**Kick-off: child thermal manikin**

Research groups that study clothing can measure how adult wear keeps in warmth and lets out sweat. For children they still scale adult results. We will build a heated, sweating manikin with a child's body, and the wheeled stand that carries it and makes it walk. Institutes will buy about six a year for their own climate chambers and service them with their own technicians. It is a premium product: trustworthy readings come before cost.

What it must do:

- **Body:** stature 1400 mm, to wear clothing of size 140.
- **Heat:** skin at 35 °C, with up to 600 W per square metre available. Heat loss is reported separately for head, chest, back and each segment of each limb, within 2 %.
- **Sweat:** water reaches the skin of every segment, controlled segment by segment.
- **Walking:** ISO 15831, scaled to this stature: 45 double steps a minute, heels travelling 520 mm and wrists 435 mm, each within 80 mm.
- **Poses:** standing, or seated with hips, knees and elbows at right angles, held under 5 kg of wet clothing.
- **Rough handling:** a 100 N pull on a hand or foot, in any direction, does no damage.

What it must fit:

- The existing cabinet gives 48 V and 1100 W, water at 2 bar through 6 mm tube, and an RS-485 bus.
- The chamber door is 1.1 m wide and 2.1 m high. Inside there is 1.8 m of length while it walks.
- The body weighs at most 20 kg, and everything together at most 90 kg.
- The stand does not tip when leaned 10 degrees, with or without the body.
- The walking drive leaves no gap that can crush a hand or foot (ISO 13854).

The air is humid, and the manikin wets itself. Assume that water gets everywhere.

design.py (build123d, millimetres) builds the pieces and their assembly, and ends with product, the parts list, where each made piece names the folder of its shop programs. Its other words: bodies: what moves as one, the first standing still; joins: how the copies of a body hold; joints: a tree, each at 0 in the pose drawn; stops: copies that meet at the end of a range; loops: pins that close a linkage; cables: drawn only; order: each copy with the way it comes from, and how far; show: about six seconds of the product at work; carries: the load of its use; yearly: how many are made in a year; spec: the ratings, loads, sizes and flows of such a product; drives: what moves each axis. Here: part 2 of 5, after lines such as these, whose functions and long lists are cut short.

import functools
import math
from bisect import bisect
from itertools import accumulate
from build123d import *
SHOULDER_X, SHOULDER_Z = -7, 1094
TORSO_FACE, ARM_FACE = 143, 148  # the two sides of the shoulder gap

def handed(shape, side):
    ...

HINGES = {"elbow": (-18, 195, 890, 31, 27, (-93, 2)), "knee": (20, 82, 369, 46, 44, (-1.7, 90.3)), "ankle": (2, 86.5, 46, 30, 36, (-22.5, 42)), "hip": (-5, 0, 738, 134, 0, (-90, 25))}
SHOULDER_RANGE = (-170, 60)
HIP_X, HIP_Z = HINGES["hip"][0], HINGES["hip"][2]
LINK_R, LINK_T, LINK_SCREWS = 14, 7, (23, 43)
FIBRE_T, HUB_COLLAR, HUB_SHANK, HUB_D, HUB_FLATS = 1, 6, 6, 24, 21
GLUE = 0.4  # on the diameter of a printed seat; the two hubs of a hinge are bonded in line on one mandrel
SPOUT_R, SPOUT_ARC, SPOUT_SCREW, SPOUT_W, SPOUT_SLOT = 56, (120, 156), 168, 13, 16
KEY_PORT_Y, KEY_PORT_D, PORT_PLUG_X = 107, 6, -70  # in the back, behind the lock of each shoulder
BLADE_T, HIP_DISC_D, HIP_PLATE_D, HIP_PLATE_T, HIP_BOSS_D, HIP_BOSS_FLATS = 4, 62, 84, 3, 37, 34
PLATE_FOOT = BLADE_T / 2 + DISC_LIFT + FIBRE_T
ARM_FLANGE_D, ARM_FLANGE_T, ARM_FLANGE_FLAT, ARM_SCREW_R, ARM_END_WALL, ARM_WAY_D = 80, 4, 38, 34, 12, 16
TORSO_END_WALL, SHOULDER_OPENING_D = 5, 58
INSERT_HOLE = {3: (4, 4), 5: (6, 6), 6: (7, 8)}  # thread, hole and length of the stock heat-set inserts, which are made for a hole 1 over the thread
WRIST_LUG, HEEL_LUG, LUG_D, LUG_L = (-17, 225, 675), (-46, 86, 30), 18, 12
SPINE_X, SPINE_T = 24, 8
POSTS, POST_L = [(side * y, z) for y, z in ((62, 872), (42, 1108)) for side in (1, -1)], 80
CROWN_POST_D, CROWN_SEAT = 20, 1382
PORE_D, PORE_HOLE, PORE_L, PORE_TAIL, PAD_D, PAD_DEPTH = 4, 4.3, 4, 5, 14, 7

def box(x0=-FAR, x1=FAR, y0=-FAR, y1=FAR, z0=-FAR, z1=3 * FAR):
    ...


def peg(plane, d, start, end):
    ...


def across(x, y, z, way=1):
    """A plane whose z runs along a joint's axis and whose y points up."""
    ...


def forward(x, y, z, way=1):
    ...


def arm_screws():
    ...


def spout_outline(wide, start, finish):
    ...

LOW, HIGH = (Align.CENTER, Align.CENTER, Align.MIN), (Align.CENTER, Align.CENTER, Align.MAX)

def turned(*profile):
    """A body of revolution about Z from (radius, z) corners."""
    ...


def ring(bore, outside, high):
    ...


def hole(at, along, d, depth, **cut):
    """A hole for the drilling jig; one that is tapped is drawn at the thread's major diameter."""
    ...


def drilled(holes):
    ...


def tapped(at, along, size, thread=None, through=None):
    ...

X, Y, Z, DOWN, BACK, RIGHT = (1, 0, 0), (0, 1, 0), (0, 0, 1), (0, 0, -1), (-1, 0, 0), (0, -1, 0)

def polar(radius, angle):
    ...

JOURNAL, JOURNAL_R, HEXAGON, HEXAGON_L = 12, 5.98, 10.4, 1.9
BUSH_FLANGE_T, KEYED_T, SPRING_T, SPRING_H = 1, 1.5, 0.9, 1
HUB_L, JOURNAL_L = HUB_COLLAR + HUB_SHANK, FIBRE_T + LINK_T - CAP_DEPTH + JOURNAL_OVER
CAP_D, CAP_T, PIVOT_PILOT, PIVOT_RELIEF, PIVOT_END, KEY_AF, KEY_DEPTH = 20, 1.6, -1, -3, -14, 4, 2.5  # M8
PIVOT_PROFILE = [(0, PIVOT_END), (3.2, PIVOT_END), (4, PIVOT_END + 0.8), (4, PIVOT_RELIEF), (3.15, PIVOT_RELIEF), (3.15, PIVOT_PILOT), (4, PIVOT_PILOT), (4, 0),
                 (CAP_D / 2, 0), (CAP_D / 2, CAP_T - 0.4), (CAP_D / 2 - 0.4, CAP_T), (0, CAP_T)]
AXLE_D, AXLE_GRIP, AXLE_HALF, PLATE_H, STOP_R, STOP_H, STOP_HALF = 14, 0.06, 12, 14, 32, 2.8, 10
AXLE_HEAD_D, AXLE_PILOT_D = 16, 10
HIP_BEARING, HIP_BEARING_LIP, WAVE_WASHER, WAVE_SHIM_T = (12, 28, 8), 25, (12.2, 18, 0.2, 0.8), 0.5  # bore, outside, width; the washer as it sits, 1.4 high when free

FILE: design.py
AXLE_R, AXLE_JOURNAL_R, HIP_SEAT_R = (AXLE_D + AXLE_GRIP) / 2, 5.995, HIP_BEARING[1] / 2 - 0.006  # g5, on which the still inner ring slides; M7
HIP_SEAT_L = BLADE_T / 2 + WAVE_WASHER[3] + WAVE_SHIM_T + HIP_BEARING[2] - PLATE_FOOT
HIP_PLATE_BORE = [(HIP_SEAT_R + 0.3, 0), (HIP_SEAT_R, 0.3), (HIP_SEAT_R, HIP_SEAT_L), (HIP_BEARING_LIP / 2, HIP_SEAT_L), (HIP_BEARING_LIP / 2, HIP_SEAT_L + 1), (AXLE_D / 2, HIP_SEAT_L + 1)]
HIP_PLATE_BACK = [(HIP_BOSS_D / 2 - 0.5, PLATE_H), (HIP_BOSS_D / 2, PLATE_H - 0.5), (HIP_BOSS_D / 2, HIP_PLATE_T)]
HIP_PLATE_PROFILE = [(HIP_PLATE_D / 2, HIP_PLATE_T), (HIP_PLATE_D / 2, -STOP_H), (STOP_R, -STOP_H), (STOP_R, 0), *HIP_PLATE_BORE, (AXLE_D / 2, PLATE_H), *HIP_PLATE_BACK]
HIP_AXLE_PROFILE = [(r, side * z) for side in (1, -1) for r, z in [(3, AXLE_HALF), (AXLE_JOURNAL_R - 0.3, AXLE_HALF), (AXLE_JOURNAL_R, AXLE_HALF - 0.3), (AXLE_JOURNAL_R, BLADE_T / 2),
                                                                   (AXLE_HEAD_D / 2, BLADE_T / 2), (AXLE_R, (BLADE_T - AXLE_HEAD_D) / 2 + AXLE_R)][::side]]
HIP_SLEEVE_D, HIP_BORE, HIP_STUD_L, SHIM_T, HIP_SPRING_T, HIP_SPRING_H, THRUST_T = 18, 9, 125, 1, 1.1, 1.55, 1.5  # the spring at its free height
HIP_HUB_L = HINGES["hip"][3] - LINK_T - THRUST_T - PLATE_FOOT - PLATE_H
HIP_COLLAR, HIP_SHANK, HIP_JOURNAL_L = HUB_COLLAR + FIBRE_T - THRUST_T - GLUE, HUB_L + FIBRE_T - THRUST_T, JOURNAL_L + THRUST_T - FIBRE_T - KEYED_T
HIP_HUB_PROFILE = [(HIP_BORE / 2, -HIP_HUB_L), (HIP_SLEEVE_D / 2 - 0.5, -HIP_HUB_L), (HIP_SLEEVE_D / 2, 0.5 - HIP_HUB_L), (HIP_SLEEVE_D / 2, -HIP_SHANK),
                   (HUB_D / 2 - 0.5, -HIP_SHANK), (HUB_D / 2, 0.5 - HIP_SHANK), (HUB_D / 2, -HIP_COLLAR), (LINK_R, -HIP_COLLAR), (LINK_R, 0),
                   (JOURNAL_R, 0), (JOURNAL_R, HIP_JOURNAL_L - 0.3), (JOURNAL_R - 0.3, HIP_JOURNAL_L), (HIP_BORE / 2, HIP_JOURNAL_L)]
HIP_NUT_D, HIP_NUT_PILOT, HIP_NUT_END, HIP_NUT_THREAD, HIP_KEY_AF, HIP_KEY_DEPTH = 8.6, 10, -15, -4.5, 5, 3.5  # M6
HIP_NUT_PROFILE = [(3, HIP_NUT_END), (HIP_NUT_D / 2 - 0.3, HIP_NUT_END), (HIP_NUT_D / 2, HIP_NUT_END + 0.3), (HIP_NUT_D / 2, 0.1 - HIP_SPRING_H), (HIP_NUT_PILOT / 2, 0.1 - HIP_SPRING_H),
                   (HIP_NUT_PILOT / 2, 0), *PIVOT_PROFILE[-4:-1], (2.5, CAP_T), (2.5, HIP_NUT_THREAD), (3, HIP_NUT_THREAD)]


def sector(inner, outer, start, finish):
    """A part of a ring, anticlockwise from one angle to the other."""
    near, far = ([polar(r, a) for a in (start, (start + finish) / 2, finish)] for r in (inner, outer))
    return Face(Wire([Edge.make_line(near[0], far[0]), Edge.make_three_point_arc(*far), Edge.make_line(far[2], near[2]), Edge.make_three_point_arc(*near[::-1])]))


def make_hip_plate():
    """Bonded to the inside of a pelvis half, its lug down; it carries the bearing and the friction disc"""
    with BuildPart() as plate:
        add(turned(*HIP_PLATE_PROFILE))
        extrude(sector(STOP_R - 1, HIP_PLATE_D, STOP_HALF - 90, 270 - STOP_HALF), STOP_H, dir=DOWN, mode=Mode.SUBTRACT)
        with Locations(*[(side * (HIP_BOSS_FLATS / 2 + 5), 0, HIP_PLATE_T) for side in (1, -1)]):
            Box(10, HIP_BOSS_D, PLATE_H, align=LOW, mode=Mode.SUBTRACT)
    return plate.part


def make_hip_axle():
    with BuildPart() as axle:
        add(turned(*HIP_AXLE_PROFILE))
    return axle.part


def make_hip_hub():
    """Bonded into a thigh, z = 0 on its thrust face. Its sleeve stands on the hip plate, so that the shell bears none of the clamping"""
    with BuildPart() as hub:
        add(turned(*HIP_HUB_PROFILE))
        with Locations(*[(side * (HUB_FLATS / 2 + 5), 0, -HIP_COLLAR) for side in (1, -1)]):
            Box(10, HUB_D, HUB_L, align=HIGH, mode=Mode.SUBTRACT)
    return hub.part


def make_hip_nut():
    with BuildPart() as nut:
        add(turned(*HIP_NUT_PROFILE))
        with BuildSketch(Plane.XY.offset(CAP_T)):
            RegularPolygon(HIP_KEY_AF / 2, 6, major_radius=False)
        extrude(amount=-HIP_KEY_DEPTH, mode=Mode.SUBTRACT)
    return nut.part


# The duct lies behind the blade, 0.5 clear of both pelvis halves: its back, front and top from the hip axis, its thickness and walls
DUCT_BACK, DUCT_FRONT, DUCT_TOP, DUCT_T, DUCT_WALL, DUCT_RIM, SPOUT_L, SPOUT_WALL, SPOUT_BEND = -66, -22, 124, 4.2, 0.8, 1, 10, 1.3, 1.5
BLADE_BACK, DUCT_FLANGE_T, DUCT_FLANGE_H, DUCT_SCREWS = -16, 2.5, 28, {-1: [(-9.5, 101), (-9.5, 113)], 1: [(-9.5, 107), (-9.5, 119)]}


def make_hip_duct(way):
    """One half, open toward the other: the tray (-1) or its lid (1). The lines of both legs are laid flat in the tray, their plugs passed through the spouts,
    10.4 wide, which let them out inside the thighs round a radius"""
    def sheath(less):
        (front, high), (back, low) = (polar(SPOUT_R, angle) for angle in SPOUT_ARC)
        with BuildSketch() as outline:
            Polygon((DUCT_BACK + less, DUCT_TOP), (DUCT_BACK + less, low + 12), (back - SPOUT_W / 2 + less, low), (back, low), (front, high), (DUCT_FRONT - less, high), (DUCT_FRONT - less, DUCT_TOP), align=None)
            add(spout_outline(SPOUT_W + 2 * (SPOUT_BEND + DUCT_RIM - SPOUT_WALL - less) + 0.6, *SPOUT_ARC))
        return outline.sketch
    up, floor, screw = (0, 0, way), DUCT_T / 2 - DUCT_WALL, Plane(polar(SPOUT_R, SPOUT_SCREW), z_dir=(0, 0, way))
    bore = spout_outline(SPOUT_W - 2 * SPOUT_WALL, *SPOUT_ARC)
    with BuildPart() as duct:
        extrude(sheath(0), DUCT_T / 2, dir=up)
        with BuildSketch() as web:
            with Locations((DUCT_FRONT, DUCT_TOP)):
                Rectangle(BLADE_BACK - DUCT_FRONT - 0.3, DUCT_FLANGE_H, align=(Align.MIN, Align.MAX))
        extrude(web.sketch, DUCT_T / 2, dir=up)
        extrude(spout_outline(SPOUT_W, SPOUT_ARC[0], SPOUT_SCREW), SPOUT_L, dir=up)
        with BuildSketch(Plane.XY.offset(way * BLADE_T / 2)) as flange:
            with Locations((DUCT_FRONT, DUCT_TOP)):
                Rectangle(DUCT_SCREWS[way][0][0] + 5.5 - DUCT_FRONT, DUCT_FLANGE_H, align=(Align.MIN, Align.MAX))
            with Locations(*DUCT_SCREWS[way]):
                Circle(3.4 / 2, mode=Mode.SUBTRACT)
        extrude(flange.sketch, DUCT_FLANGE_T, dir=up)
        extrude(sheath(DUCT_RIM), floor, dir=up, mode=Mode.SUBTRACT)
        extrude(bore, SPOUT_L, dir=up, mode=Mode.SUBTRACT)
        for z, radius in ((floor, SPOUT_BEND), (SPOUT_L, 0.6)):
            fillet([edge for edge in duct.edges() if (Pos(0, 0, way * z) * bore.wire()).distance_to(edge @ 0.5) < 0.01], radius)
        add([peg(screw, 3.4, 0, SPOUT_L), peg(screw, 6, DUCT_FLANGE_T, SPOUT_L)] if way > 0 else peg(screw, INSERT_HOLE[3][0], 0, INSERT_HOLE[3][1] + 1), mode=Mode.SUBTRACT)
    return duct.part


# A shoulder is drawn free, as it walks: it turns in two sealed ball bearings, 0.04 N m, which is 0.07 W at 45 double steps a minute. For a pose, a 4 mm key through
# the port in the back turns a brass-tipped M8 screw on to the shaft: 2270 N hold 4.5 N m, where a level arm asks 2.1. A nylon patch keeps the screw where it is left.
# 100 N sideways at the hand are 45 N m: 66 MPa in the shaft, 1200 N on a bearing that bears 2450, and 440 N on an insert.
# The shoulder, along its axis from the face of the arm
SHAFT_D, SHAFT_BORE, SHAFT_END, SHAFT_SHOULDER_D, COLLAR_D, COLLAR_T = 20, 12, -60, 23, 54, 8  # k5
BRACKET_L, BRACKET_R, BUSH_D = 44, 22, 23
SHOULDER_BEARING, BEARING_FLANGE_D, BEARING_FLANGE_T = (SHAFT_D, 32, 7), 35, 1.5  # F6804: bore, outside, width
SHOULDER_SEAT, BRACKET_FACE = SHOULDER_BEARING[1] - 0.02, TORSO_FACE - TORSO_END_WALL - ARM_FACE  # N7
CIRCLIP_GROOVE_D, CIRCLIP_GROOVE_W, CIRCLIP_T, CIRCLIP_Z = 19, 1.3, 1.2, BRACKET_FACE - BRACKET_L - BEARING_FLANGE_T - 0.05  # DIN 471
SHOULDER_STOP_AT, SHOULDER_STOP_D, SHOULDER_STOP_L, SHOULDER_STOP_IN = 25, 6, 24, 18  # 100 N at the hand: 510 MPa in the hardened pin, 90 MPa in its seat
SHOULDER_STOP_SEAT, SHOULDER_NOTCH_D, NOTCH_DEPTH = SHOULDER_STOP_D - 0.03, 8, 5
LOCK_D, LOCK_PITCH, LOCK_GAP = 8, 1.25, 0.5
SHAFT_OUTLINE = [(SHAFT_D / 2 - 0.8, SHAFT_END), (SHAFT_D / 2, SHAFT_END + 0.8), (SHAFT_D / 2, BRACKET_FACE + BEARING_FLANGE_T), (SHAFT_SHOULDER_D / 2, BRACKET_FACE + BEARING_FLANGE_T),
                 (SHAFT_SHOULDER_D / 2, -COLLAR_T), (COLLAR_D / 2, -COLLAR_T), (COLLAR_D / 2, 0), (ARM_FLANGE_D / 2, 0), (ARM_FLANGE_D / 2, ARM_FLANGE_T - 0.5), (ARM_FLANGE_D / 2 - 0.5, ARM_FLANGE_T)]
SHAFT_PROFILE = [*SHAFT_OUTLINE, (SHAFT_BORE / 2 + 1, ARM_FLANGE_T), (SHAFT_BORE / 2, ARM_FLANGE_T - 1), (SHAFT_BORE / 2, SHAFT_END + 1), (SHAFT_BORE / 2 + 1, SHAFT_END)]
SHOULDER_NOTCH = (SHOULDER_RANGE[1] - SHOULDER_RANGE[0]) / 2 - math.degrees((SHOULDER_NOTCH_D - SHOULDER_STOP_D) / 2 / SHOULDER_STOP_AT) + 0.2  # half the arc of its centre line


def make_shoulder_shaft():
    with BuildPart() as shaft:
        add(turned(*SHAFT_PROFILE))
        add(Pos(0, 0, CIRCLIP_Z - CIRCLIP_GROOVE_W) * ring(CIRCLIP_GROOVE_D, SHAFT_D + 1, CIRCLIP_GROOVE_W), mode=Mode.SUBTRACT)
        with Locations((0, -ARM_FLANGE_FLAT - 2, 0)):
            Box(ARM_FLANGE_D, 4, ARM_FLANGE_T, align=LOW, mode=Mode.SUBTRACT)
        with Locations(*arm_screws()):
            Cylinder(5.5 / 2, ARM_FLANGE_T, align=LOW, mode=Mode.SUBTRACT)
        with BuildSketch(Plane.XY.offset(-COLLAR_T)):
            SlotArc(Edge.make_circle(SHOULDER_STOP_AT, start_angle=90 - SHOULDER_NOTCH, end_angle=90 + SHOULDER_NOTCH), SHOULDER_NOTCH_D)
        extrude(amount=NOTCH_DEPTH, mode=Mode.SUBTRACT)
    return shaft.part


# The bracket lies with its foot on z = 0 and its bore along y, outer face at y = 0
BRACKET_AXIS, BRACKET_FOOT_T, BRACKET_FOOT_L, BRACKET_SCREW_Y, BRACKET_SCREW_X = SPINE_X - SHOULDER_X, 9, 78, 69, 14
BRACKET_H, LOCK_Y = BRACKET_AXIS + SHOULDER_STOP_AT + 8, KEY_PORT_Y - TORSO_FACE + TORSO_END_WALL
LOCK_HOLE = tapped((0, LOCK_Y, BRACKET_H), DOWN, LOCK_D, through=BRACKET_H - BRACKET_AXIS - SHAFT_D / 2)


def make_shoulder_bracket():
    with BuildPart() as bracket:
        Box(2 * BRACKET_R, BRACKET_FOOT_L, BRACKET_FOOT_T, align=(Align.CENTER, Align.MAX, Align.MIN))
        Box(2 * BRACKET_R, BRACKET_L, BRACKET_H, align=(Align.CENTER, Align.MAX, Align.MIN))
        with Locations(*[(side * BRACKET_SCREW_X, -BRACKET_SCREW_Y, BRACKET_FOOT_T) for side in (1, -1)]):
            Hole(6.6 / 2)
        with Locations(Plane((0, 0, BRACKET_AXIS), z_dir=Y)):
            Hole(SHOULDER_SEAT / 2, BRACKET_L)
        add(drilled([hole((0, 0, BRACKET_AXIS + SHOULDER_STOP_AT), RIGHT, SHOULDER_STOP_SEAT, SHOULDER_STOP_IN + 2), LOCK_HOLE]), mode=Mode.SUBTRACT)
    return bracket.part


# ---------------------------------------------------------------- the skeleton in the torso
SPINE_HALF, SPINE_Z, SPINE_R = 88, (838, 1130), 12
HANGER_BLOCK, HANGER_SCREWS = (-16, SPINE_X, 20, 1086, 1130), [(side * 13, z) for side in (1, -1) for z in (1096, 1120)]
HIP_BLOCK, HIP_BLOCK_SCREWS, BLADE_BOLTS, BLADE_BOLT_X = (30, 20, 48), (8, 40), (16, 32), 1
BLADE_R, POST_PIN_Z, POST_SEAT = HIP_PLATE_D / 2, 1108, CROWN_POST_D + 0.03
MANIFOLD_Z, MANIFOLD_W, MANIFOLD_H, MANIFOLD_SCREW_Y, MANIFOLD_SCREW_Z = 892, 25, 35, 49.5, 5
VALVES, VALVE_PITCH, GALLERY_Z, GALLERY_D, OUTLET_Z, CHAMBER_DEPTH = 15, 11, 15, 9, 25.5, 12
VALVE_TAP, BARB_TAP, ELBOW_TAP = 7.5, 6, 8.5
VALVE_YS = [(k - (VALVES - 1) / 2) * VALVE_PITCH for k in range(VALVES)]
BOARD_L, BOARD_W, BOARD_T, BOARD_R, BOARD_INSET, STANDOFF_H = 86, 52, 1.6, 2, 4, 8
BOARD_HOLES = [(a * (BOARD_L / 2 - BOARD_INSET), b * (BOARD_W / 2 - BOARD_INSET)) for a in (1, -1) for b in (1, -1)]
BOARDS = [(side * 44, z) for z in (1038, 984) for side in (1, -1)]
# Sockets on a zone board: heater, sensing wire and thermistor of four zones, their four valves, 48 V, and the bus in and out.
ZONE_SOCKETS, VALVE_SOCKETS = [(x, 20.5) for x in (-24, -8, 8, 24)], [(x, -21.5) for x in (-24, -8, 8, 24)]
POWER_SOCKET, BUS_SOCKETS, SOCKET_H = (-36, 10), [(38, 8), (38, -8)], 7
CHANNEL_FUSES, HEAVY_CHANNEL = (1, 1, 1.5, 4), 3  # amperes, for heaters of 0.54, 0.75, 1.13 and 3 at most; the last channel has a heavier socket and leads
SPINE_WINDOW = (0, 1075, 16)
# The spine plate lies flat, its x along the figure's y and its y along the figure's z.
SPINE_CLEAR = [*[(y, z, 6.6) for y, z in HANGER_SCREWS], *[(y, z, 5.5) for y, z in POSTS], SPINE_WINDOW,
               *[(side * (BLADE_T + HIP_BLOCK[1]) / 2, SPINE_Z[0] + up, 6.6) for side in (1, -1) for up in HIP_BLOCK_SCREWS]]
SPINE_TAPPED = [*[(side * (TORSO_FACE - TORSO_END_WALL - BRACKET_SCREW_Y), SHOULDER_Z + up * BRACKET_SCREW_X, 6) for side in (1, -1) for up in (1, -1)],
                *[(side * MANIFOLD_SCREW_Y, MANIFOLD_Z + MANIFOLD_SCREW_Z, 4) for side in (1, -1)], *[(y + a, z + b, 3) for y, z in BOARDS for a, b in BOARD_HOLES]]
SPINE_HOLES = [hole((y, z, SPINE_T), DOWN, d, SPINE_T + 1) for y, z, d in SPINE_CLEAR] + [tapped((y, z, SPINE_T), DOWN, m, through=SPINE_T + 4) for y, z, m in SPINE_TAPPED]


def spine_outline():
    with BuildSketch() as outline:
        with Locations((0, sum(SPINE_Z) / 2)):
            RectangleRounded(2 * SPINE_HALF, SPINE_Z[1] - SPINE_Z[0], SPINE_R)
    return outline.sketch


def make_spine_plate():
    return plate(spine_outline(), SPINE_T, SPINE_HOLES)


def bar(width, depth, length, holes):
    """A length of flat bar standing on z = 0."""
    with BuildPart() as block:
        Box(width, depth, length, align=LOW)
        add(drilled(holes), mode=Mode.SUBTRACT)
    return block.part


def hanger_block_bar():
    x0, x1, half, z0, z1 = HANGER_BLOCK
    return x1 - x0, 2 * half, z1 - z0, [hole((-(x0 + x1) / 2, half, POST_PIN_Z - z0), RIGHT, 6, 2 * half + 1), hole((-(x0 + x1) / 2, 0, z1 - z0), DOWN, POST_SEAT, z1 - z0 + 3, ream=True),
                                        *[tapped(((x1 - x0) / 2, y, z - z0), BACK, 6, 12) for y, z in HANGER_SCREWS]]


BARS = {"Hanger block": hanger_block_bar(),
        "Hip block": (*HIP_BLOCK, [*[tapped((HIP_BLOCK[0] / 2, 0, up), BACK, 6, 12) for up in HIP_BLOCK_SCREWS],
                                   *[hole((BLADE_BOLT_X - SPINE_X + HIP_BLOCK[0] / 2, HIP_BLOCK[1] / 2, up), RIGHT, 6.6, HIP_BLOCK[1] + 1) for up in BLADE_BOLTS]]),
        "Hanger": (60, 40, 90, [hole((12, 0, 0), Z, 20.2, 44), hole((12, 20, 20), RIGHT, 8.2, 41), tapped((30, 0, 9), BACK, 8, through=13), *[tapped((x, 0, 90), DOWN, 8, 24) for x in (-16, 16)]])}
BLADE_TOP, BLADE_FRONT = SPINE_Z[0] + HIP_BLOCK[2] - HIP_Z, SPINE_X - HIP_X
BLADE_HOLES = [hole((0, 0, 0), Z, AXLE_PILOT_D, BLADE_T + 1, countersink=AXLE_HEAD_D), hole((0, 0, BLADE_T), DOWN, AXLE_D, BLADE_T + 3, ream=True, countersink=AXLE_HEAD_D),
               *[hole((BLADE_BOLT_X - HIP_X, SPINE_Z[0] + up - HIP_Z, BLADE_T), DOWN, 6.6, BLADE_T + 1) for up in BLADE_BOLTS],
               *[tapped((x, y, BLADE_T), DOWN, 3, through=BLADE_T + 2) for spots in DUCT_SCREWS.values() for x, y in spots]]


def blade_outline():
    with BuildSketch() as outline:
        Circle(BLADE_R)
        with Locations((BLADE_FRONT, 0)):
            Rectangle(BLADE_FRONT - BLADE_BACK, BLADE_TOP, align=(Align.MAX, Align.MIN))
        fillet([v for v in outline.vertices() if v.Y > 10], 3)
        low, high = HINGES["hip"][5]
        add(sector(STOP_R - 0.5, BLADE_R + 5, -90.2 - high - STOP_HALF, -89.8 - low + STOP_HALF), mode=Mode.SUBTRACT)
    return outline.sketch


def plate(outline, thick, holes):
    """A laser-cut blank with its drilled holes."""
    with BuildPart() as blank:
        extrude(outline, thick, dir=Z)
        add(drilled(holes), mode=Mode.SUBTRACT)
    return blank.part


def make_manifold():
    """Along x, valves on top, outlets toward -y, its back at y = 0."""
    middle = -MANIFOLD_W / 2
    with BuildPart() as block:
        Box(2 * SPINE_HALF, MANIFOLD_W, MANIFOLD_H, align=(Align.CENTER, Align.MAX, Align.MIN))
        add(peg(forward(0, middle, GALLERY_Z), GALLERY_D, -SPINE_HALF, SPINE_HALF), mode=Mode.SUBTRACT)
        add([peg(forward(side * SPINE_HALF, middle, GALLERY_Z, side), 10, -ELBOW_TAP, 0) for side in (1, -1)], mode=Mode.SUBTRACT)
        for x in VALVE_YS:
            top = Plane((x, middle, MANIFOLD_H))
            add([peg(top, 6, -VALVE_TAP, 0), peg(top, 5, -CHAMBER_DEPTH, 0), peg(top, 2, GALLERY_Z - MANIFOLD_H, 0), peg(across(x, -MANIFOLD_W, OUTLET_Z), 3, 0, BARB_TAP), peg(across(x, -MANIFOLD_W, OUTLET_Z), 2.5, 0, -middle)], mode=Mode.SUBTRACT)
        add([peg(across(side * MANIFOLD_SCREW_Y, 0, MANIFOLD_SCREW_Z), 4.5, -MANIFOLD_W, 0) for side in (1, -1)], mode=Mode.SUBTRACT)
    return block.part


def make_zone_board():
    with BuildPart() as board:
        with BuildSketch():
            RectangleRounded(BOARD_L, BOARD_W, BOARD_R)
            with Locations(*BOARD_HOLES):
                Circle(3.2 / 2, mode=Mode.SUBTRACT)
        extrude(amount=BOARD_T)
    return board.part


# One bright bar, h9, runs from the spine through the crown into the hanger: 100 N on the chest give 65 MPa, and on a hand 115 MPa.
CROWN_PIN_Z, CROWN_TOP, SLEEVE_D, SLEEVE_L = 1490, 1510, 35, 58
CROWN_POST_L = CROWN_TOP - HANGER_BLOCK[3]
CROWN_POST_HOLES = [hole((0, CROWN_POST_D / 2, z - HANGER_BLOCK[3]), RIGHT, d, CROWN_POST_D + 1) for z, d in ((POST_PIN_Z, 6), (CROWN_PIN_Z, 8.2))]
SLEEVE_PROFILE = [(CROWN_POST_D / 2 + 0.05, 0), (SLEEVE_D / 2, 0), (SLEEVE_D / 2, SLEEVE_L), (CROWN_POST_D / 2 + 0.05, SLEEVE_L)]
SLEEVE_SCREW_ZS = (20, 38)  # two set screws, on the right
SLEEVE_HOLES = [tapped((0, -SLEEVE_D / 2, z), Y, 5, through=11) for z in SLEEVE_SCREW_ZS]


def make_crown_post():
    with BuildPart() as post:
        Cylinder(CROWN_POST_D / 2, CROWN_POST_L, align=LOW)
        chamfer(post.edges().filter_by(GeomType.CIRCLE), 1)
        add(drilled(CROWN_POST_HOLES), mode=Mode.SUBTRACT)
    return post.part


PORE_BORE, PORE_SOCKET, PORE_SOCKET_L, PORE_END = 1, 1.6, 6, -PORE_L - PORE_TAIL  # the tube is bonded into the socket
PORE_PROFILE = [(PORE_BORE / 2, 0), (PORE_D / 2, 0), (PORE_D / 2, -PORE_L), (1.6, -PORE_L), (1.6, PORE_END), (PORE_SOCKET / 2, PORE_END),
                (PORE_SOCKET / 2, PORE_END + PORE_SOCKET_L), (PORE_BORE / 2, PORE_END + PORE_SOCKET_L)]

# ---------------------------------------------------------------- the stand
CELL, SLOT_W, SLOT_LIP, SLOT_DEPTH, CORE = 40, 8.2, 4.5, 12.2, 6.8  # 40-series profile, slot 8, light: 1.9 and 3.4 kg a metre
RAIL_Y, RAIL_X, RAIL_TOP = 407, (-920, 238), -30
FRONT_X, REAR_X, TOWER_TOP = -510, -782, 1228
SPAN = 2 * RAIL_Y - CELL
# The two posts that carry the drive stand on the base beam. The rockers pass them by 102 and the beams by 123 and 129, where ISO 13854 asks 100 for a hand and 120 for a foot
DRIVE_X, DRIVE_POST_Y, POST_FOOT = REAR_X - CELL, 355, RAIL_TOP - CELL
DRIVE_SPAN = 2 * DRIVE_POST_Y - CELL
MAST_X, BOOM_Z, BOOM_END, CENTRE_BEAM_X = -456, 1600, 22, (-802, -416)
BRACE_ENDS = ((MAST_X - CELL / 2, 1460), (-60, BOOM_Z - CELL / 2))
# Each castor's x and the way it trails. The last pair bears the overhang of the drive, so that the empty stand leans 12 degrees before it tips
CASTORS, DRIVE_BEAM_ZS = ((125, 0), (-605, 180), (-890, 180)), (830, 1030)
TAB_ZS, PANEL_T, PANEL_CORNER = (1035, 110), 6, 50
PANEL = (REAR_X + CELL / 2 - 8, FRONT_X - CELL / 2 - 4, RAIL_TOP + 4, TOWER_TOP - 2 * CELL - 4)
ROCKER_Z, LEG_ROCKER, ARM_ROCKER, LEVER, LEVER_ANGLE, ROCKER_T = 416, 346, 260, 68, 180, 8
CRANK_Z, CRANK_HEIGHT, CRANK_THROWS, CRANK_T, CRANK_PHASE, DRIVE_PLATE_T = 950, 66, (30, 40, 50), 12, 2, 10
DRIVE_FACE = DRIVE_X - CELL / 2 - DRIVE_PLATE_T
CRANK_X = DRIVE_FACE - CRANK_HEIGHT
BALL_W, BALL_SPACER, ROD_END_OUT = 9, 5, 22
BALL_SIDE = BALL_W / 2 + BALL_SPACER
LEG_Y, ARM_Y = HEEL_LUG[1], WRIST_LUG[1]
CRANK_OUT = LEG_Y - BALL_SIDE
FORK_PIN, FORK_STUD, FORK_OFF = 17, 12, 4.5  # each fork is turned square to its rod and locked by a jam nut, so far off its lug


def profile_outline(cells):
    """Outline and voids of a slotted profile, one or two cells long in x."""
    half, centres = CELL / 2, [(k - (cells - 1) / 2) * CELL for k in range(cells)]
    slot = [(-SLOT_W / 2, 0), (-SLOT_W / 2, SLOT_LIP), (-10, SLOT_LIP), (-10, 8), (-5.8, SLOT_DEPTH)]
    slot += [(-a, b) for a, b in slot[::-1]]
    outline = []
    for way in (1, -1):
        outline += [(way * x, way * y) for x, y in [(1 - cells * half, -half), *[(c + a, b - half) for c in centres for a, b in slot], (cells * half - 1, -half),
                                                    (cells * half, 1 - half), *[(cells * half - b, a) for a, b in slot], (cells * half, half - 1)]]
    voids = [[(a * (cells * half - u), b * (half - v)) for u, v in ((2, 2), (8.2, 2), (8.2, 8.2), (2, 8.2))] for a in (1, -1) for b in (1, -1)]
    if cells == 2:
        side = [(7, -17), (7, -11.5), (12.5, -6), (12.5, 6), (7, 11.5), (7, 17)]
        voids.append(side + [(-x, y) for x, y in side[::-1]])
    return outline, voids, centres


def end_taps(cells, length, ends=(0, 1)):
    return [hole((c, 0, end * length), DOWN if end else Z, CORE, 24, tap=8) for c in profile_outline(cells)[2] for end in ends]


def through_x(cells, *zs):
    return [hole((cells * CELL / 2, 0, z), BACK, 9, cells * CELL + 1) for z in zs]


def through_y(*spots):
    return [hole((x, CELL / 2, z), RIGHT, 9, CELL + 1) for x, z in spots]


UPRIGHT_L, SIDE_L, MAST_L, BOOM_L = TOWER_TOP - RAIL_TOP, FRONT_X - REAR_X - CELL, BOOM_Z - TOWER_TOP, BOOM_END - MAST_X - CELL
HANGER_X, DRIVE_POST_L, BRACE_L = -12, TOWER_TOP - POST_FOOT, round(math.dist(*BRACE_ENDS))
# Cells, length and holes of each profile, standing on z = 0.
PROFILES = {"Base rail": (2, RAIL_X[1] - RAIL_X[0], [*through_x(2, FRONT_X - RAIL_X[0], REAR_X - RAIL_X[0]), *through_y((CELL / 2, DRIVE_X - RAIL_X[0])),
                                                     *[hole((CELL, 0, x - RAIL_X[0]), BACK, 10.2, 34, tap=12) for x, _ in CASTORS]]),
            "Base beam": (1, SPAN, [*end_taps(1, SPAN), *through_x(1, SPAN / 2 - DRIVE_POST_Y, SPAN / 2 + DRIVE_POST_Y)]),
            "Upright": (1, UPRIGHT_L, [*end_taps(1, UPRIGHT_L, (0,)), *through_y((0, UPRIGHT_L - CELL / 2)), *through_x(1, UPRIGHT_L - 1.5 * CELL)]),
            "Drive post": (1, DRIVE_POST_L, [*end_taps(1, DRIVE_POST_L, (0,)), *through_y(*[(0, z - POST_FOOT) for z in (ROCKER_Z, *DRIVE_BEAM_ZS)]), *through_x(1, DRIVE_POST_L - CELL / 2)]),
            "Top beam": (1, SPAN, [*end_taps(1, SPAN), *through_y((0, SPAN / 2))]),
            "Drive beam": (1, DRIVE_SPAN, end_taps(1, DRIVE_SPAN)),
            "Side beam": (1, SIDE_L, end_taps(1, SIDE_L)),
            "Centre beam": (1, CENTRE_BEAM_X[1] - CENTRE_BEAM_X[0], through_x(1, *[MAST_X + side * CELL / 2 - CENTRE_BEAM_X[0] for side in (1, -1)])),
            "Brace": (1, BRACE_L + CELL, through_y((0, CELL / 2), (0, BRACE_L + CELL / 2))),
            "Mast": (2, MAST_L, [*end_taps(2, MAST_L, (0,)), *through_x(2, MAST_L - CELL / 2, MAST_L - 1.5 * CELL)]),
            "Boom": (2, BOOM_L, [*end_taps(2, BOOM_L, (0,)), *through_x(2, *[HANGER_X + x - MAST_X - CELL for x in (-16, 16)])])}


def make_profile(name):
    cells, length, holes = PROFILES[name]
    outline, voids, centres = profile_outline(cells)
    with BuildPart() as profile:
        with BuildSketch():
            add(Face(Wire.make_polygon(outline), [Wire.make_polygon(v) for v in voids]))
            with Locations(*[(c, 0) for c in centres]):
                Circle(CORE / 2, mode=Mode.SUBTRACT)
        extrude(amount=length, dir=Z)
        add(drilled(holes), mode=Mode.SUBTRACT)
    return profile.part

def hull_of(*circles):
    """The outline round two circles (x, y, radius)."""
    (x0, y0, r0), (x1, y1, r1) = circles
    a, b = Vector(x0, y0), Vector(x1, y1)
    way, lean = (b - a).normalized(), math.degrees(math.acos((r0 - r1) / (b - a).length))
    left, right = way.rotate(Axis.Z, lean), way.rotate(Axis.Z, -lean)
    return Face(Wire([Edge.make_line(a + right * r0, b + right * r1), Edge.make_three_point_arc(b + right * r1, b + way * r1, b + left * r1),
                      Edge.make_line(b + left * r1, a + left * r0), Edge.make_three_point_arc(a + left * r0, a - way * r0, a + right * r0)]))


ROCKER_HUB_D, ROCKER_SPIGOT, ROCKER_BOLTS = 54, 30, [polar(21, 90 + 120 * k) for k in range(3)]
ROCKER_HUB_L = ARM_Y - LEG_Y - 2 * BALL_SIDE - 2 * ROCKER_T
ROCKER_HUB_PROFILE = [(r, side * z) for side in (1, -1) for r, z in [(ROCKER_HUB_D / 2, ROCKER_HUB_L / 2), (ROCKER_SPIGOT / 2 - 0.15, ROCKER_HUB_L / 2), (ROCKER_SPIGOT / 2 - 0.15, ROCKER_HUB_L / 2 + ROCKER_T), (BUSH_D / 2, ROCKER_HUB_L / 2 + ROCKER_T)][::side]]
ROCKER_HUB_HOLES = [tapped((x, y, side * ROCKER_HUB_L / 2), (0, 0, -side), 5, 12) for x, y in ROCKER_BOLTS for side in (1, -1)]


def rocker_outline(*tips):
    with BuildSketch() as outline:
        for x, y in tips:
            add(hull_of((0, 0, 27), (x, y, 11)))
        Circle(28)
        Circle(ROCKER_SPIGOT / 2, mode=Mode.SUBTRACT)
    return outline.sketch


def rocker_holes(*tips):
    return [hole((x, y, ROCKER_T), DOWN, 5.5, ROCKER_T + 1) for x, y in ROCKER_BOLTS] + [tapped((x, y, ROCKER_T), DOWN, 6, through=ROCKER_T + 4) for x, y in tips]


def polygon_outline(corners, radius):
    with BuildSketch() as outline:
        add(Face(Wire.make_polygon(corners)))
        fillet(outline.vertices(), radius)
    return outline.sketch


def rectangle_outline(wide, high, radius):
    return polygon_outline([(-wide / 2, -high / 2), (wide / 2, -high / 2), (wide / 2, high / 2), (-wide / 2, high / 2)], radius)


def clear(thick, d, *spots):
    return [hole((x, y, thick), DOWN, d, thick + 1) for x, y in spots]


BEARING_BLOCK, BEARING_Y, BEARING_SCREW, SENSOR_AT = (116, 96, 18), 44, 32, 47  # along z, off the plate, thick
GEARBOX_HALF, GEARBOX_SCREWS = 32, [(a * 22, b * 27) for a in (1, -1) for b in (1, -1)]
BEAM_SCREWS = [(a * 56, z - CRANK_Z) for a in (1, -1) for z in DRIVE_BEAM_ZS]
BLOCK_SCREWS = [(a * (BEARING_Y + BEARING_BLOCK[2] / 2), b * BEARING_SCREW) for a in (1, -1) for b in (1, -1)]
DRIVE_PLATE_W, DRIVE_PLATE_Z = 192, (-220, 100)  # heights from the crankshaft, as are those of the guard
HOOD_T, HOOD_R, HOOD_DEPTH, HOOD_SCREW_UP, HOOD_SCREW_ZS, HOOD_EAR, ROD_SLOT = 2, 2, 156, 152, (-180, 30), 8, 20
GLAND_HOLE, GLANDS, HOOD_VENTS = 16.4, ((-48, -75), (0, 52)), [(12 * k, 60) for k in range(-3, 4)]
STOP_BOX_SCREWS, STOP_PLATE_T, STOP_PLATE_SCREW = [(-20, -27), (20, 27)], 6, 46
TAB_SCREW, TAB_REACH = 22, 50
LEG_TIPS, ARM_TIPS = ((0, -LEG_ROCKER), polar(LEVER, LEVER_ANGLE)), ((0, ARM_ROCKER),)
PANEL_W, PANEL_H = PANEL[1] - PANEL[0], PANEL[3] - PANEL[2]
# The guard round the rockers, behind the side panels: the inside of its back (x, half width), its sheet and its rims. It stands on a floor that lies on the base beam.
# The leg rockers pass its back by 120 and its floor by 128, the arm rockers its sides by 102
GUARD_X, GUARD_HALF, GUARD_T, GUARD_RIM, GUARD_RIM_CLEAR = -1210, 195, 1, 20, 40
GUARD_Z, GUARD_FOLD, GUARD_SCREW_ZS, GUARD_LID_SCREW = (POST_FOOT + GUARD_T, DRIVE_BEAM_ZS[0] + CELL / 2), (DRIVE_X - CELL / 2, DRIVE_POST_Y - CELL / 2), (40, 740), 250
GUARD_KNEE = GUARD_X + GUARD_FOLD[1] - GUARD_HALF  # x at which the sides turn in by 45 degrees
GUARD_SIDE_X, GUARD_NUT_IN, GUARD_NUT_Y, CLINCH_HOLE = (GUARD_KNEE + GUARD_FOLD[0]) / 2, 12, 130, 5.4
GUARD_NUTS = [(x, side * y) for x, y in ((GUARD_X + GUARD_NUT_IN, GUARD_NUT_Y), (GUARD_SIDE_X, GUARD_FOLD[1] - GUARD_NUT_IN)) for side in (1, -1)]
GUARD_SHEET_HOLES = [*clear(GUARD_T, 9, (DRIVE_X, GUARD_LID_SCREW), (DRIVE_X, -GUARD_LID_SCREW)), *clear(GUARD_T, 5, *GUARD_NUTS)]


def guard_sheet_outline(notched):
    """The floor of the guard, or its lid, which has a notch for the crank guard."""
    front, half, notch = DRIVE_X + CELL / 2, GUARD_FOLD[1] - 2, DRIVE_PLATE_W / 2 + HOOD_T + 3
    back = DRIVE_FACE + DRIVE_PLATE_T / 2 - HOOD_SCREW_UP - 3
    side = [(GUARD_X - GUARD_T, GUARD_HALF + GUARD_T), (GUARD_KNEE - 4, half), (front, half), *[(front, notch), (back, notch)] * notched]
    return polygon_outline(side + [(x, -y) for x, y in side[::-1]], 3)


# Outline, thickness and holes of each piece that starts as a laser-cut blank.
PLATES = {"Hip blade": (blade_outline, BLADE_T, BLADE_HOLES),
          "Leg rocker": (lambda: rocker_outline(*LEG_TIPS), ROCKER_T, rocker_holes(*LEG_TIPS)),
          "Arm rocker": (lambda: rocker_outline(*ARM_TIPS), ROCKER_T, rocker_holes(*ARM_TIPS)),
          "Crank": (lambda: hull_of((0, 0, 20), (CRANK_THROWS[-1], 0, 12)), CRANK_T,
                    [hole((0, 20, CRANK_T / 2), RIGHT, 5, 41), hole((0, 0, CRANK_T), DOWN, 20.03, CRANK_T + 3, ream=True), *[tapped((r, 0, CRANK_T), DOWN, 6, through=CRANK_T + 4) for r in CRANK_THROWS]]),
          "Drive plate": (lambda: polygon_outline([(a * DRIVE_PLATE_W / 2, DRIVE_PLATE_Z[k]) for a, k in ((-1, 0), (1, 0), (1, 1), (-1, 1))], 4), DRIVE_PLATE_T,
                          [*clear(DRIVE_PLATE_T, 9, *BEAM_SCREWS), *clear(DRIVE_PLATE_T, 6.6, *BLOCK_SCREWS, *GEARBOX_SCREWS),
                           *[tapped((a * DRIVE_PLATE_W / 2, z, DRIVE_PLATE_T / 2), (-a, 0, 0), 5, 11) for a in (1, -1) for z in HOOD_SCREW_ZS]]),
          "Stop plate": (lambda: rectangle_outline(2 * STOP_PLATE_SCREW + 22, 68, 5), STOP_PLATE_T,
                         [*clear(STOP_PLATE_T, 6.6, (STOP_PLATE_SCREW, 0), (-STOP_PLATE_SCREW, 0)), *[tapped((x, y, STOP_PLATE_T), DOWN, 4, through=STOP_PLATE_T + 4) for x, y in STOP_BOX_SCREWS]]),
          "Rocker guard lid": (lambda: guard_sheet_outline(True), GUARD_T, GUARD_SHEET_HOLES),
          "Rocker guard floor": (lambda: guard_sheet_outline(False), GUARD_T, GUARD_SHEET_HOLES),
          "Panel tab": (lambda: polygon_outline([(14, -38), (14, 38), (-20, 38), (-TAB_REACH - 12, 10), (-TAB_REACH - 12, -10), (-20, -38)], 6), 3, clear(3, 6.6, (0, TAB_SCREW), (0, -TAB_SCREW), (-TAB_REACH, 0))),
          "Guard panel": (lambda: polygon_outline([(0, 0), (PANEL_W - PANEL_CORNER, 0), (PANEL_W, PANEL_CORNER), (PANEL_W, PANEL_H - PANEL_CORNER), (PANEL_W - PANEL_CORNER, PANEL_H), (0, PANEL_H)], 3),
                          PANEL_T, clear(PANEL_T, 6.6, *[(FRONT_X - TAB_REACH - PANEL[0], z - PANEL[2]) for z in TAB_ZS]))}


def make_plate(name):
    outline, thick, holes = PLATES[name]
    return plate(outline(), thick, holes)


HOOD_CORNER = HOOD_R + 1  # each wall ends so far short of the next, which relieves the bends


def channel(inside, length):
    """Of the guard's sheet, along y, its back on z = 0."""
    with BuildPart() as sheet:
        with BuildSketch(Plane.XZ):
            Rectangle(inside + 2 * HOOD_T, HOOD_DEPTH, align=(Align.CENTER, Align.MIN))
            with Locations((0, HOOD_T)):
                Rectangle(inside, HOOD_DEPTH, align=(Align.CENTER, Align.MIN), mode=Mode.SUBTRACT)
        extrude(amount=length / 2, both=True)
        fillet(sheet.edges().filter_by(Axis.Y).group_by(Axis.Z)[1], HOOD_R)
        fillet(sheet.edges().filter_by(Axis.Y).group_by(Axis.Z)[0], HOOD_R + HOOD_T)
    return sheet.part


def make_crank_guard():
    """A box over gear motor and cranks, its back on z = 0. The rods leave by two slots, 20 wide and 155 below the cranks, where ISO 13857 asks 120"""
    (low, high), half = DRIVE_PLATE_Z, DRIVE_PLATE_W / 2
    middle, tall = Pos(0, (low + high) / 2), high - low + 1
    with BuildPart() as guard:
        add(middle * Rot(0, 0, 90) * channel(tall, 2 * (half - HOOD_CORNER)))
        add([handed(box(y0=half - ROD_SLOT, x1=low - 0.5 + HOOD_CORNER), side).rotate(Axis.Z, 90) for side in (1, -1)], mode=Mode.SUBTRACT)
        add(middle * channel(2 * half, tall - 2 * HOOD_CORNER))
        for z in HOOD_SCREW_ZS:
            add([peg(forward(side * half, z, HOOD_SCREW_UP, side), 2 * HOOD_EAR, 0, HOOD_T) for side in (1, -1)])
            add(peg(forward(0, z, HOOD_SCREW_UP), 5.5, -2 * half, 2 * half), mode=Mode.SUBTRACT)
        add([peg(Plane((y, z, 0)), GLAND_HOLE, 0, HOOD_T) for y, z in GLANDS] + [peg(across(x, high, up), 6, 0, 2 * HOOD_T) for x, up in HOOD_VENTS], mode=Mode.SUBTRACT)
    return guard.part


# The three walls that have rims: a plane on the inner face of each, z inward and y up, and half the length of its rims.
GUARD_WALLS = [(forward(GUARD_X, 0, sum(GUARD_Z) / 2), GUARD_HALF - GUARD_RIM_CLEAR),
               *[(across(GUARD_SIDE_X, side * GUARD_FOLD[1], sum(GUARD_Z) / 2, -side), GUARD_FOLD[0] - GUARD_SIDE_X - GUARD_RIM_CLEAR) for side in (1, -1)]]


def make_rocker_guard():
    """A hat section that lies on the backs of the two drive posts; its back and sides have a rim at top and bottom, for lid and floor"""
    (low, high), (x, y), t = GUARD_Z, GUARD_FOLD, GUARD_T
    lap = t * math.tan(math.radians(45 / 2))
    inner = [(x, DRIVE_POST_Y + CELL / 2), (x, y), (GUARD_KNEE, y), (GUARD_X, GUARD_HALF)]
    outer = [(x - t, DRIVE_POST_Y + CELL / 2), (x - t, y + t), (GUARD_KNEE - lap, y + t), (GUARD_X - t, GUARD_HALF + lap)]
    with BuildSketch(Plane.YZ) as rims:
        with Locations((0, -t)):
            Rectangle(high - low, GUARD_RIM + t, align=(Align.CENTER, Align.MIN))
        Rectangle(high - low - 2 * t, GUARD_RIM, align=(Align.CENTER, Align.MIN), mode=Mode.SUBTRACT)
        fillet(rims.vertices().group_by(Axis.Y)[1], t)
        fillet(rims.vertices().group_by(Axis.Y)[0], 2 * t)
    with BuildPart() as guard:
        with BuildSketch(Plane.XY.offset(low)) as hat:
            Polygon(*inner, *[(a, -b) for a, b in inner[::-1] + outer], *outer[::-1], align=None)
            for corners, radius in (((outer[1], *inner[2:]), t), ((inner[1], *outer[2:]), 2 * t)):
                fillet([v for v in hat.vertices() if any(math.dist((v.X, abs(v.Y)), corner) < 0.01 for corner in corners)], radius)
        extrude(amount=high - low, dir=Z)
        for wall, half in GUARD_WALLS:
            with Locations(*[wall.location * Pos(0, way * (high - low) / 2) for way in (1, -1)]):
                Box(2 * (half + 2 * t), 6 * t, 4 * t, mode=Mode.SUBTRACT)
            extrude(wall * rims.sketch, half, both=True)
        add([peg(forward(x, side * DRIVE_POST_Y, z, -1), 9, 0, t) for side in (1, -1) for z in GUARD_SCREW_ZS], mode=Mode.SUBTRACT)
        add([peg(Plane((*nut, low)), CLINCH_HOLE, 0, high - low) for nut in GUARD_NUTS], mode=Mode.SUBTRACT)
    return guard.part


BEARING_D, BEARING_W, BEARING_LIP = 42, 12, 37  # 6004
BEARING_SEAT = BEARING_D - 0.02  # N7; the blocks are shimmed to the centre height of the gear motor, the shims left out
BEARING_BLOCK_HOLES = [*[tapped((side * BEARING_SCREW, -CRANK_HEIGHT, -BEARING_BLOCK[2] / 2), Y, 6, 14) for side in (1, -1)], *[hole((side * SENSOR_AT, 0, 0), DOWN, 7, BEARING_BLOCK[2] + 5, tap=8, pitch=1) for side in (1, -1)]]


def make_bearing_block():
    long, high, thick = BEARING_BLOCK
    with BuildPart() as block:
        with Locations((0, -CRANK_HEIGHT)):
            Box(long, high, thick, align=(Align.CENTER, Align.MIN, Align.MAX))
        CounterBoreHole(BEARING_LIP / 2, BEARING_SEAT / 2, BEARING_W)
        add(drilled(BEARING_BLOCK_HOLES), mode=Mode.SUBTRACT)
    return block.part


KEY_W, KEY_L, KEYSEAT, KEYSEAT_W = 6, 40, 3.5, 5.97  # DIN 6885 A, P9
CRANKSHAFT_HOLES = [hole((0, 10, side * (CRANK_OUT - CRANK_T / 2)), RIGHT, 5, 21) for side in (1, -1)]


def make_crankshaft():
    with BuildPart() as shaft:
        Cylinder(10, 2 * CRANK_OUT)
        chamfer(shaft.edges().filter_by(GeomType.CIRCLE), 0.5)
        with BuildSketch(Plane.XZ.offset(-10)):
            SlotOverall(KEY_L, KEYSEAT_W, rotation=90)
        extrude(amount=KEYSEAT, mode=Mode.SUBTRACT)
        add(drilled(CRANKSHAFT_HOLES), mode=Mode.SUBTRACT)
    return shaft.part


ROCKER_AXLE_HOLES = [tapped((0, 0, end * DRIVE_SPAN), DOWN if end else Z, 8, 24) for end in (0, 1)]


def make_rocker_axle():
    with BuildPart() as axle:
        Cylinder(10, DRIVE_SPAN, align=LOW)
        add(drilled(ROCKER_AXLE_HOLES), mode=Mode.SUBTRACT)
    return axle.part


TUBE_D, TUBE_WALL, PLUG_HEAD, PLUG_L = 16, 2, 3, 16
TUBES = {"Connecting rod": 487, "Leg rod": 706, "Arm rod": 655}
ROD_PLUG_PROFILE = [(3, -PLUG_L), (5.45, -PLUG_L), (5.95, 0.5 - PLUG_L), (5.95, 0), (TUBE_D / 2, 0), (TUBE_D / 2, PLUG_HEAD), (3, PLUG_HEAD)]
TIP_D, TIP_L, SLIDER_D, SLIDER_HEAD = 10, 170, 22, 14
SLIDER_PROFILE = [(5.05, -PLUG_L), (5.95, -PLUG_L), (5.95, 0), (SLIDER_D / 2, 0), (SLIDER_D / 2, SLIDER_HEAD), (5.05, SLIDER_HEAD)]
SLIDER_HOLES = [tapped((0, SLIDER_D / 2, SLIDER_HEAD / 2), RIGHT, 5, through=10)]
TIP_HOLES = [tapped((0, 0, 0), DOWN, 6, 17)]
# Pieces that are plain bodies of revolution: profile and drilled holes.
TURNED = {"Crown sleeve": (SLEEVE_PROFILE, SLEEVE_HOLES), "Pore insert": (PORE_PROFILE, []), "Rocker hub": (ROCKER_HUB_PROFILE, ROCKER_HUB_HOLES),
          "Rod plug": (ROD_PLUG_PROFILE, []), "Rod slider": (SLIDER_PROFILE, SLIDER_HOLES), "Rod tip": ([(0, 0), (TIP_D / 2, 0), (TIP_D / 2, -TIP_L), (0, -TIP_L)], TIP_HOLES)}
CRANK_SPACER = (20.1, 26, CRANK_OUT - CRANK_T - BEARING_Y - BEARING_BLOCK[2])


def make_turned(name):
    profile, holes = TURNED[name]
    with BuildPart() as part:
        add(turned(*profile))
        if holes:
            add(drilled(holes), mode=Mode.SUBTRACT)
    return part.part


# ---------------------------------------------------------------- bought pieces, to their catalogue sizes
def make_screw(kind, d, length):
    head, high, key = {"ISO4762": {3: (5.5, 3, 2.5), 4: (7, 4, 3), 5: (8.5, 5, 4), 6: (10, 6, 5), 8: (13, 8, 6)}, "ISO7380": {3: (5.7, 1.65, 2), 4: (7.6, 2.2, 2.5), 5: (9.5, 2.75, 3), 6: (10.5, 3.3, 4)},
                       "ISO4026": {5: (5, 0, 2.5), 6: (6, 0, 3), 8: (8, 0, 4)}, "ISO7380-2": {8: (17.8, 4.4, 5)}}[kind][d]
    top = {"ISO4762": [(head / 2, 0), (head / 2, 0.9 * high), (0.45 * head, high)], "ISO7380": [(head / 2, 0), (head / 2, 0.15 * high), (0.4 * head, 0.65 * high), (0.22 * head, high)],
           "ISO7380-2": [(head / 2, 0), (head / 2, 1.7), (0.38 * head, 1.7), (0.3 * head, 0.8 * high), (0.18 * head, high)], "ISO4026": []}[kind]
    with BuildPart() as screw:
        add(turned((0, -length), (0.4 * d, -length), (d / 2, 0.1 * d - length), (d / 2, 0), *top, (0, high)))
        with BuildSketch(Plane.XY.offset(high)):
            RegularPolygon(key / 2, 6, major_radius=False)
        extrude(amount=-0.55 * (high or d), mode=Mode.SUBTRACT)
    return screw.part


def make_nut(d, flats, high):
    with BuildPart() as nut:
        with BuildSketch():
            RegularPolygon(flats / 2, 6, major_radius=False)
            Circle(d / 2, mode=Mode.SUBTRACT)
        extrude(amount=high)
    return nut.part


def make_lock_nut(d, flats, high, collar):
    with BuildPart() as nut:
        add([make_nut(d, flats, high), ring(d, 0.9 * flats, high + collar)])
    return nut.part


def make_insert(d):
    outside, length = INSERT_HOLE[d]
    return turned((d / 2, 0), (outside / 2, 0), (outside / 2, -length), (d / 2, -length))


def make_dowel(d, length):
    return turned((0, 0), (0.4 * d, 0), (d / 2, 0.1 * d), (d / 2, length - 0.1 * d), (0.4 * d, length), (0, length))


def make_spring_pin(d, length):
    """ISO 8752, heavy, as it sits; its slot lies toward -y, in the line of the load."""
    wall = d / 5
    with BuildPart() as pin:
        Cylinder(d / 2, length, align=HIGH)
        chamfer(pin.edges().filter_by(GeomType.CIRCLE), wall, wall / 2)
        Cylinder(d / 2 - wall, length, align=HIGH, mode=Mode.SUBTRACT)
        with Locations((0, -d / 2, 0)):
            Box(0.6, d, length, align=HIGH, mode=Mode.SUBTRACT)
    return pin.part


LOCK_SCREW_L, LOCK_TIP_D, LOCK_TIP_OUT, LOCK_TIP_L = 20, 3.8, 1.9, 3.6


def make_lock_screw():
    """An M8 set screw, the end of its brass tip on z = 0."""
    with BuildPart() as screw:
        with Locations((0, 0, LOCK_TIP_OUT)):
            Cylinder(LOCK_D / 2, LOCK_SCREW_L - LOCK_TIP_OUT, align=LOW)
        chamfer(screw.edges().filter_by(GeomType.CIRCLE), 0.6 * LOCK_PITCH)
        Cylinder(LOCK_TIP_D / 2, LOCK_TIP_L, align=LOW, mode=Mode.SUBTRACT)
        with BuildSketch(Plane.XY.offset(LOCK_SCREW_L)):
            RegularPolygon(2, 6, major_radius=False)
        extrude(amount=-5, mode=Mode.SUBTRACT)
    return screw.part


def make_lock_tip():
    with BuildPart() as tip:
        Cylinder(LOCK_TIP_D / 2, LOCK_TIP_L, align=LOW)
        chamfer(tip.edges().sort_by(Axis.Z)[0], 0.08 * LOCK_TIP_D)
    return tip.part


def race_d(bearing):
    """Where the inner ring of a thin ball bearing ends."""
    return round(bearing[0] + 0.32 * (bearing[1] - bearing[0]), 1)


def make_outer_ring(bearing, flange=False):
    """With its balls and its seals, which lie 0.3 under its faces; a flange is at z = 0."""
    bore, outside, wide = bearing
    race, land, r = race_d(bearing) / 2 + 0.05, outside / 2 - (outside - bore) / 9, outside / 2
    foot = [(BEARING_FLANGE_D / 2, 0), (BEARING_FLANGE_D / 2, BEARING_FLANGE_T), (r, BEARING_FLANGE_T)] if flange else [(r, 0)]
    return turned((race, 0.3), (land, 0.3), (land, 0), *foot, (r, wide), (land, wide), (land, wide - 0.3), (race, wide - 0.3))


def make_wave_washer():
    """Three waves, at its working height."""
    bore, outside, thick, high = WAVE_WASHER
    rims = [Edge.make_spline([(*polar(d / 2, turn), (high - thick) * math.cos(math.radians(1.5 * turn)) ** 2) for turn in range(0, 360, 10)], periodic=True) for d in (bore, outside)]
    with BuildPart() as washer:
        extrude(Face.make_surface_from_curves(*rims), thick, dir=Z)
    return washer.part


def make_circlip():
    """DIN 471, 20 x 1.2, on the floor of its groove."""
    r, back, lug, gap, eye = CIRCLIP_GROOVE_D / 2, 2.6, 4, 3.6, 2
    eye_x = (gap + lug) / 2
    with BuildPart() as circlip:
        with BuildSketch() as flat:
            with Locations((0, 0.2 * back)):
                Circle(r + 0.8 * back)
            with Locations((-eye_x, -0.6 * r), (eye_x, -0.6 * r)):
                Rectangle(lug, r + lug, align=(Align.CENTER, Align.MAX))
            Circle(r + lug, mode=Mode.INTERSECT)
            Circle(r, mode=Mode.SUBTRACT)
            Rectangle(gap, r + 2 * lug, align=(Align.CENTER, Align.MAX), mode=Mode.SUBTRACT)
            fillet(flat.vertices(), 0.15 * back)
            with Locations(*[(side * eye_x, -math.sqrt((r + lug - eye) ** 2 - eye_x ** 2)) for side in (1, -1)]):
                Circle(eye / 2, mode=Mode.SUBTRACT)
        extrude(amount=CIRCLIP_T)
    return circlip.part


def make_flanged_bush(bore, outside, length, flange, thick):
    return turned((bore / 2 + 0.02, thick), (flange / 2, thick), (flange / 2, 0), (outside / 2, 0), (outside / 2, thick - length), (bore / 2 + 0.02, thick - length))


def make_disc_spring(bore, outside, thick, high):
    """Drawn as it sits, pressed down to this height."""
    return turned((outside / 2, 0), (outside / 2, thick), (bore / 2, high), (bore / 2, high - thick))


def make_standoff(d, pitch, flats, length, male, deep):
    with BuildPart() as post:
        Cylinder(0.59 * flats, length, align=LOW)
        chamfer(post.edges().filter_by(GeomType.CIRCLE), 0.08 * flats)
        with BuildSketch():
            RegularPolygon(flats / 2, 6, major_radius=False, rotation=30)
        extrude(amount=length, mode=Mode.INTERSECT)
        with Locations((0, 0, length)):
            Cylinder(d / 2, deep, align=HIGH, mode=Mode.SUBTRACT)
        Cylinder(d / 2 - 0.65 * pitch, 1.5 * pitch, align=HIGH)
        with Locations((0, 0, -1.5 * pitch)):
            Cylinder(d / 2, male - 1.5 * pitch, align=HIGH)
        chamfer(post.edges().group_by(Axis.Z)[0], 0.6 * pitch)
    return post.part


def make_slot_nut(d):
    with BuildPart() as nut:
        with BuildSketch(Plane.YZ):
            Polygon((-3.9, 1.2), (-3.9, 0), (-6.75, 0), (-6.75, -4), (-4.4, -6.4), (4.4, -6.4), (6.75, -4), (6.75, 0), (3.9, 0), (3.9, 1.2), align=None)
        extrude(amount=11, both=True)
        Cylinder(d / 2, 20, mode=Mode.SUBTRACT)
    return nut.part


GUSSET_L, GUSSET_T, GUSSET_SCREW = 48, 5, 30


def make_gusset():
    """Its legs lie along x and y."""
    with BuildPart() as gusset:
        with BuildSketch():
            Polygon((0, 0), (GUSSET_L, 0), (GUSSET_L, GUSSET_T), (GUSSET_T, GUSSET_L), (0, GUSSET_L), align=None)
        extrude(amount=18, both=True)
        with Locations((GUSSET_T, GUSSET_T)):
            Box(GUSSET_L, GUSSET_L, 28, align=(Align.MIN, Align.MIN, Align.CENTER), mode=Mode.SUBTRACT)
        add([peg(across(GUSSET_SCREW, 0, 0), 9, -1, GUSSET_T + 1), peg(forward(0, GUSSET_SCREW, 0), 9, -1, GUSSET_T + 1)], mode=Mode.SUBTRACT)
    return gusset.part


def make_end_cap(cells):
    with BuildPart() as cap:
        with BuildSketch():
            RectangleRounded(cells * CELL, CELL, 2)
        extrude(amount=4)
        with Locations(*[(c, 0) for c in profile_outline(cells)[2]]):
            Cylinder(CORE / 2 + 0.04, 7, align=HIGH)
    return cap.part


def make_rod_end_body():
    """ISO 12240-4, M6: the bore along y, the stud down."""
    with BuildPart() as body:
        Cylinder(10, 6.75, rotation=(90, 0, 0))
        add(turned((0, -8), (3.3, -8), (3.3, -11), (3, -14), (3, -35), (2.3, -36), (0, -36)))
        Sphere(6.38, mode=Mode.SUBTRACT)
    return body.part


def make_rod_end_ball():
    with BuildPart() as ball:
        Sphere(6.35)
        Box(13, BALL_W, 13, mode=Mode.INTERSECT)
        Cylinder(3, BALL_W, rotation=(90, 0, 0), mode=Mode.SUBTRACT)
    return ball.part


FORK_W = 16


def make_fork():
    """A clevis on an M6 stud; its pin lies along x."""
    with BuildPart() as fork:
        Box(FORK_W, 12, FORK_PIN, align=LOW)
        with Locations((0, 0, FORK_PIN)):
            Cylinder(6, FORK_W, rotation=(0, 90, 0))
        with Locations((0, 0, 5)):
            Box(BALL_W, 12, 30, align=LOW, mode=Mode.SUBTRACT)
        with Locations((0, 0, FORK_PIN)):
            Cylinder(3.05, FORK_W, rotation=(0, 90, 0), mode=Mode.SUBTRACT)
        Cylinder(3, FORK_STUD, align=HIGH)
    return fork.part


def make_gearmotor():
    """Its output axis is z, its foot faces -y, and the motor stands along x."""
    with BuildPart() as case:
        with Locations((0, -CRANK_HEIGHT)):
            Box(80, CRANK_HEIGHT + 68, 2 * GEARBOX_HALF, align=(Align.CENTER, Align.MIN, Align.CENTER))
        fillet(case.edges().filter_by(Axis.Z).group_by(Axis.Y)[-1], 14)
        Cylinder(30, 2 * GEARBOX_HALF + 8)
        add(forward(40, 35, 0) * turned((0, 0), (24, 0), (24, 12), (42, 12), (42, 20), (38, 20), (38, 150), (32, 158), (0, 158)))
        Cylinder(15.05, 2 * GEARBOX_HALF + 8, mode=Mode.SUBTRACT)
        Cylinder(20, 40.2, mode=Mode.SUBTRACT)
        add([peg(across(up, -CRANK_HEIGHT, side), 6, 0, 14) for side, up in GEARBOX_SCREWS], mode=Mode.SUBTRACT)
    return case.part


def make_gearmotor_output():
    with BuildPart() as sleeve:
        Cylinder(15, 2 * GEARBOX_HALF + 10)
        Cylinder(19.8, 40)
        Cylinder(10.02, 2 * GEARBOX_HALF + 10, mode=Mode.SUBTRACT)
        Box(KEY_W + 0.04, 12.8, 2 * GEARBOX_HALF + 10, align=(Align.CENTER, Align.MIN, Align.CENTER), mode=Mode.SUBTRACT)
    return sleeve.part


def make_key():
    with BuildPart() as key:
        with BuildSketch(Plane.XZ.offset(KEYSEAT - 10)):
            SlotOverall(KEY_L, KEY_W, rotation=90)
        extrude(amount=-KEY_W)
    return key.part


COLLAR_SCREW = 6  # DIN 705 A 20 is tapped M6


def make_set_collar():
    with BuildPart() as collar:
        add(ring(20.05, 32, 14))
        add(peg(across(0, 0, 7), COLLAR_SCREW, 0, 20), mode=Mode.SUBTRACT)
    return collar.part


def make_wall_box(wide, high, deep, knobs):
    """A box with two fixing lugs along x, and round fittings (x, y, diameter, height) on its lid."""
    with BuildPart() as case:
        with BuildSketch():
            RectangleRounded(wide, high, 6)
        extrude(amount=deep)
        with BuildSketch():
            SlotCenterToCenter(wide + 20, 20)
            with Locations((wide / 2 + 10, 0), (-wide / 2 - 10, 0)):
                Circle(3.3, mode=Mode.SUBTRACT)
        extrude(amount=3)
        for x, y, d, tall in knobs:
            with Locations((x, y, deep)):
                Cylinder(d / 2, tall, align=LOW)
    return case.part


STOP_BOX, STOP_BASE_H, STOP_BOX_H, STOP_WALL, STOP_GLAND_L = 68, 27, 53, 2.5, 26


def stop_box_half(z0, z1, floor):
    with BuildPart() as half:
        with BuildSketch(Plane.XY.offset(z0)):
            RectangleRounded(STOP_BOX, STOP_BOX, 5)
        extrude(amount=z1 - z0)
        with BuildSketch(Plane.XY.offset(z0 + floor)):
            RectangleRounded(STOP_BOX - 2 * STOP_WALL, STOP_BOX - 2 * STOP_WALL, 3)
        extrude(amount=z1 - z0 - STOP_WALL, mode=Mode.SUBTRACT)
    return half.part
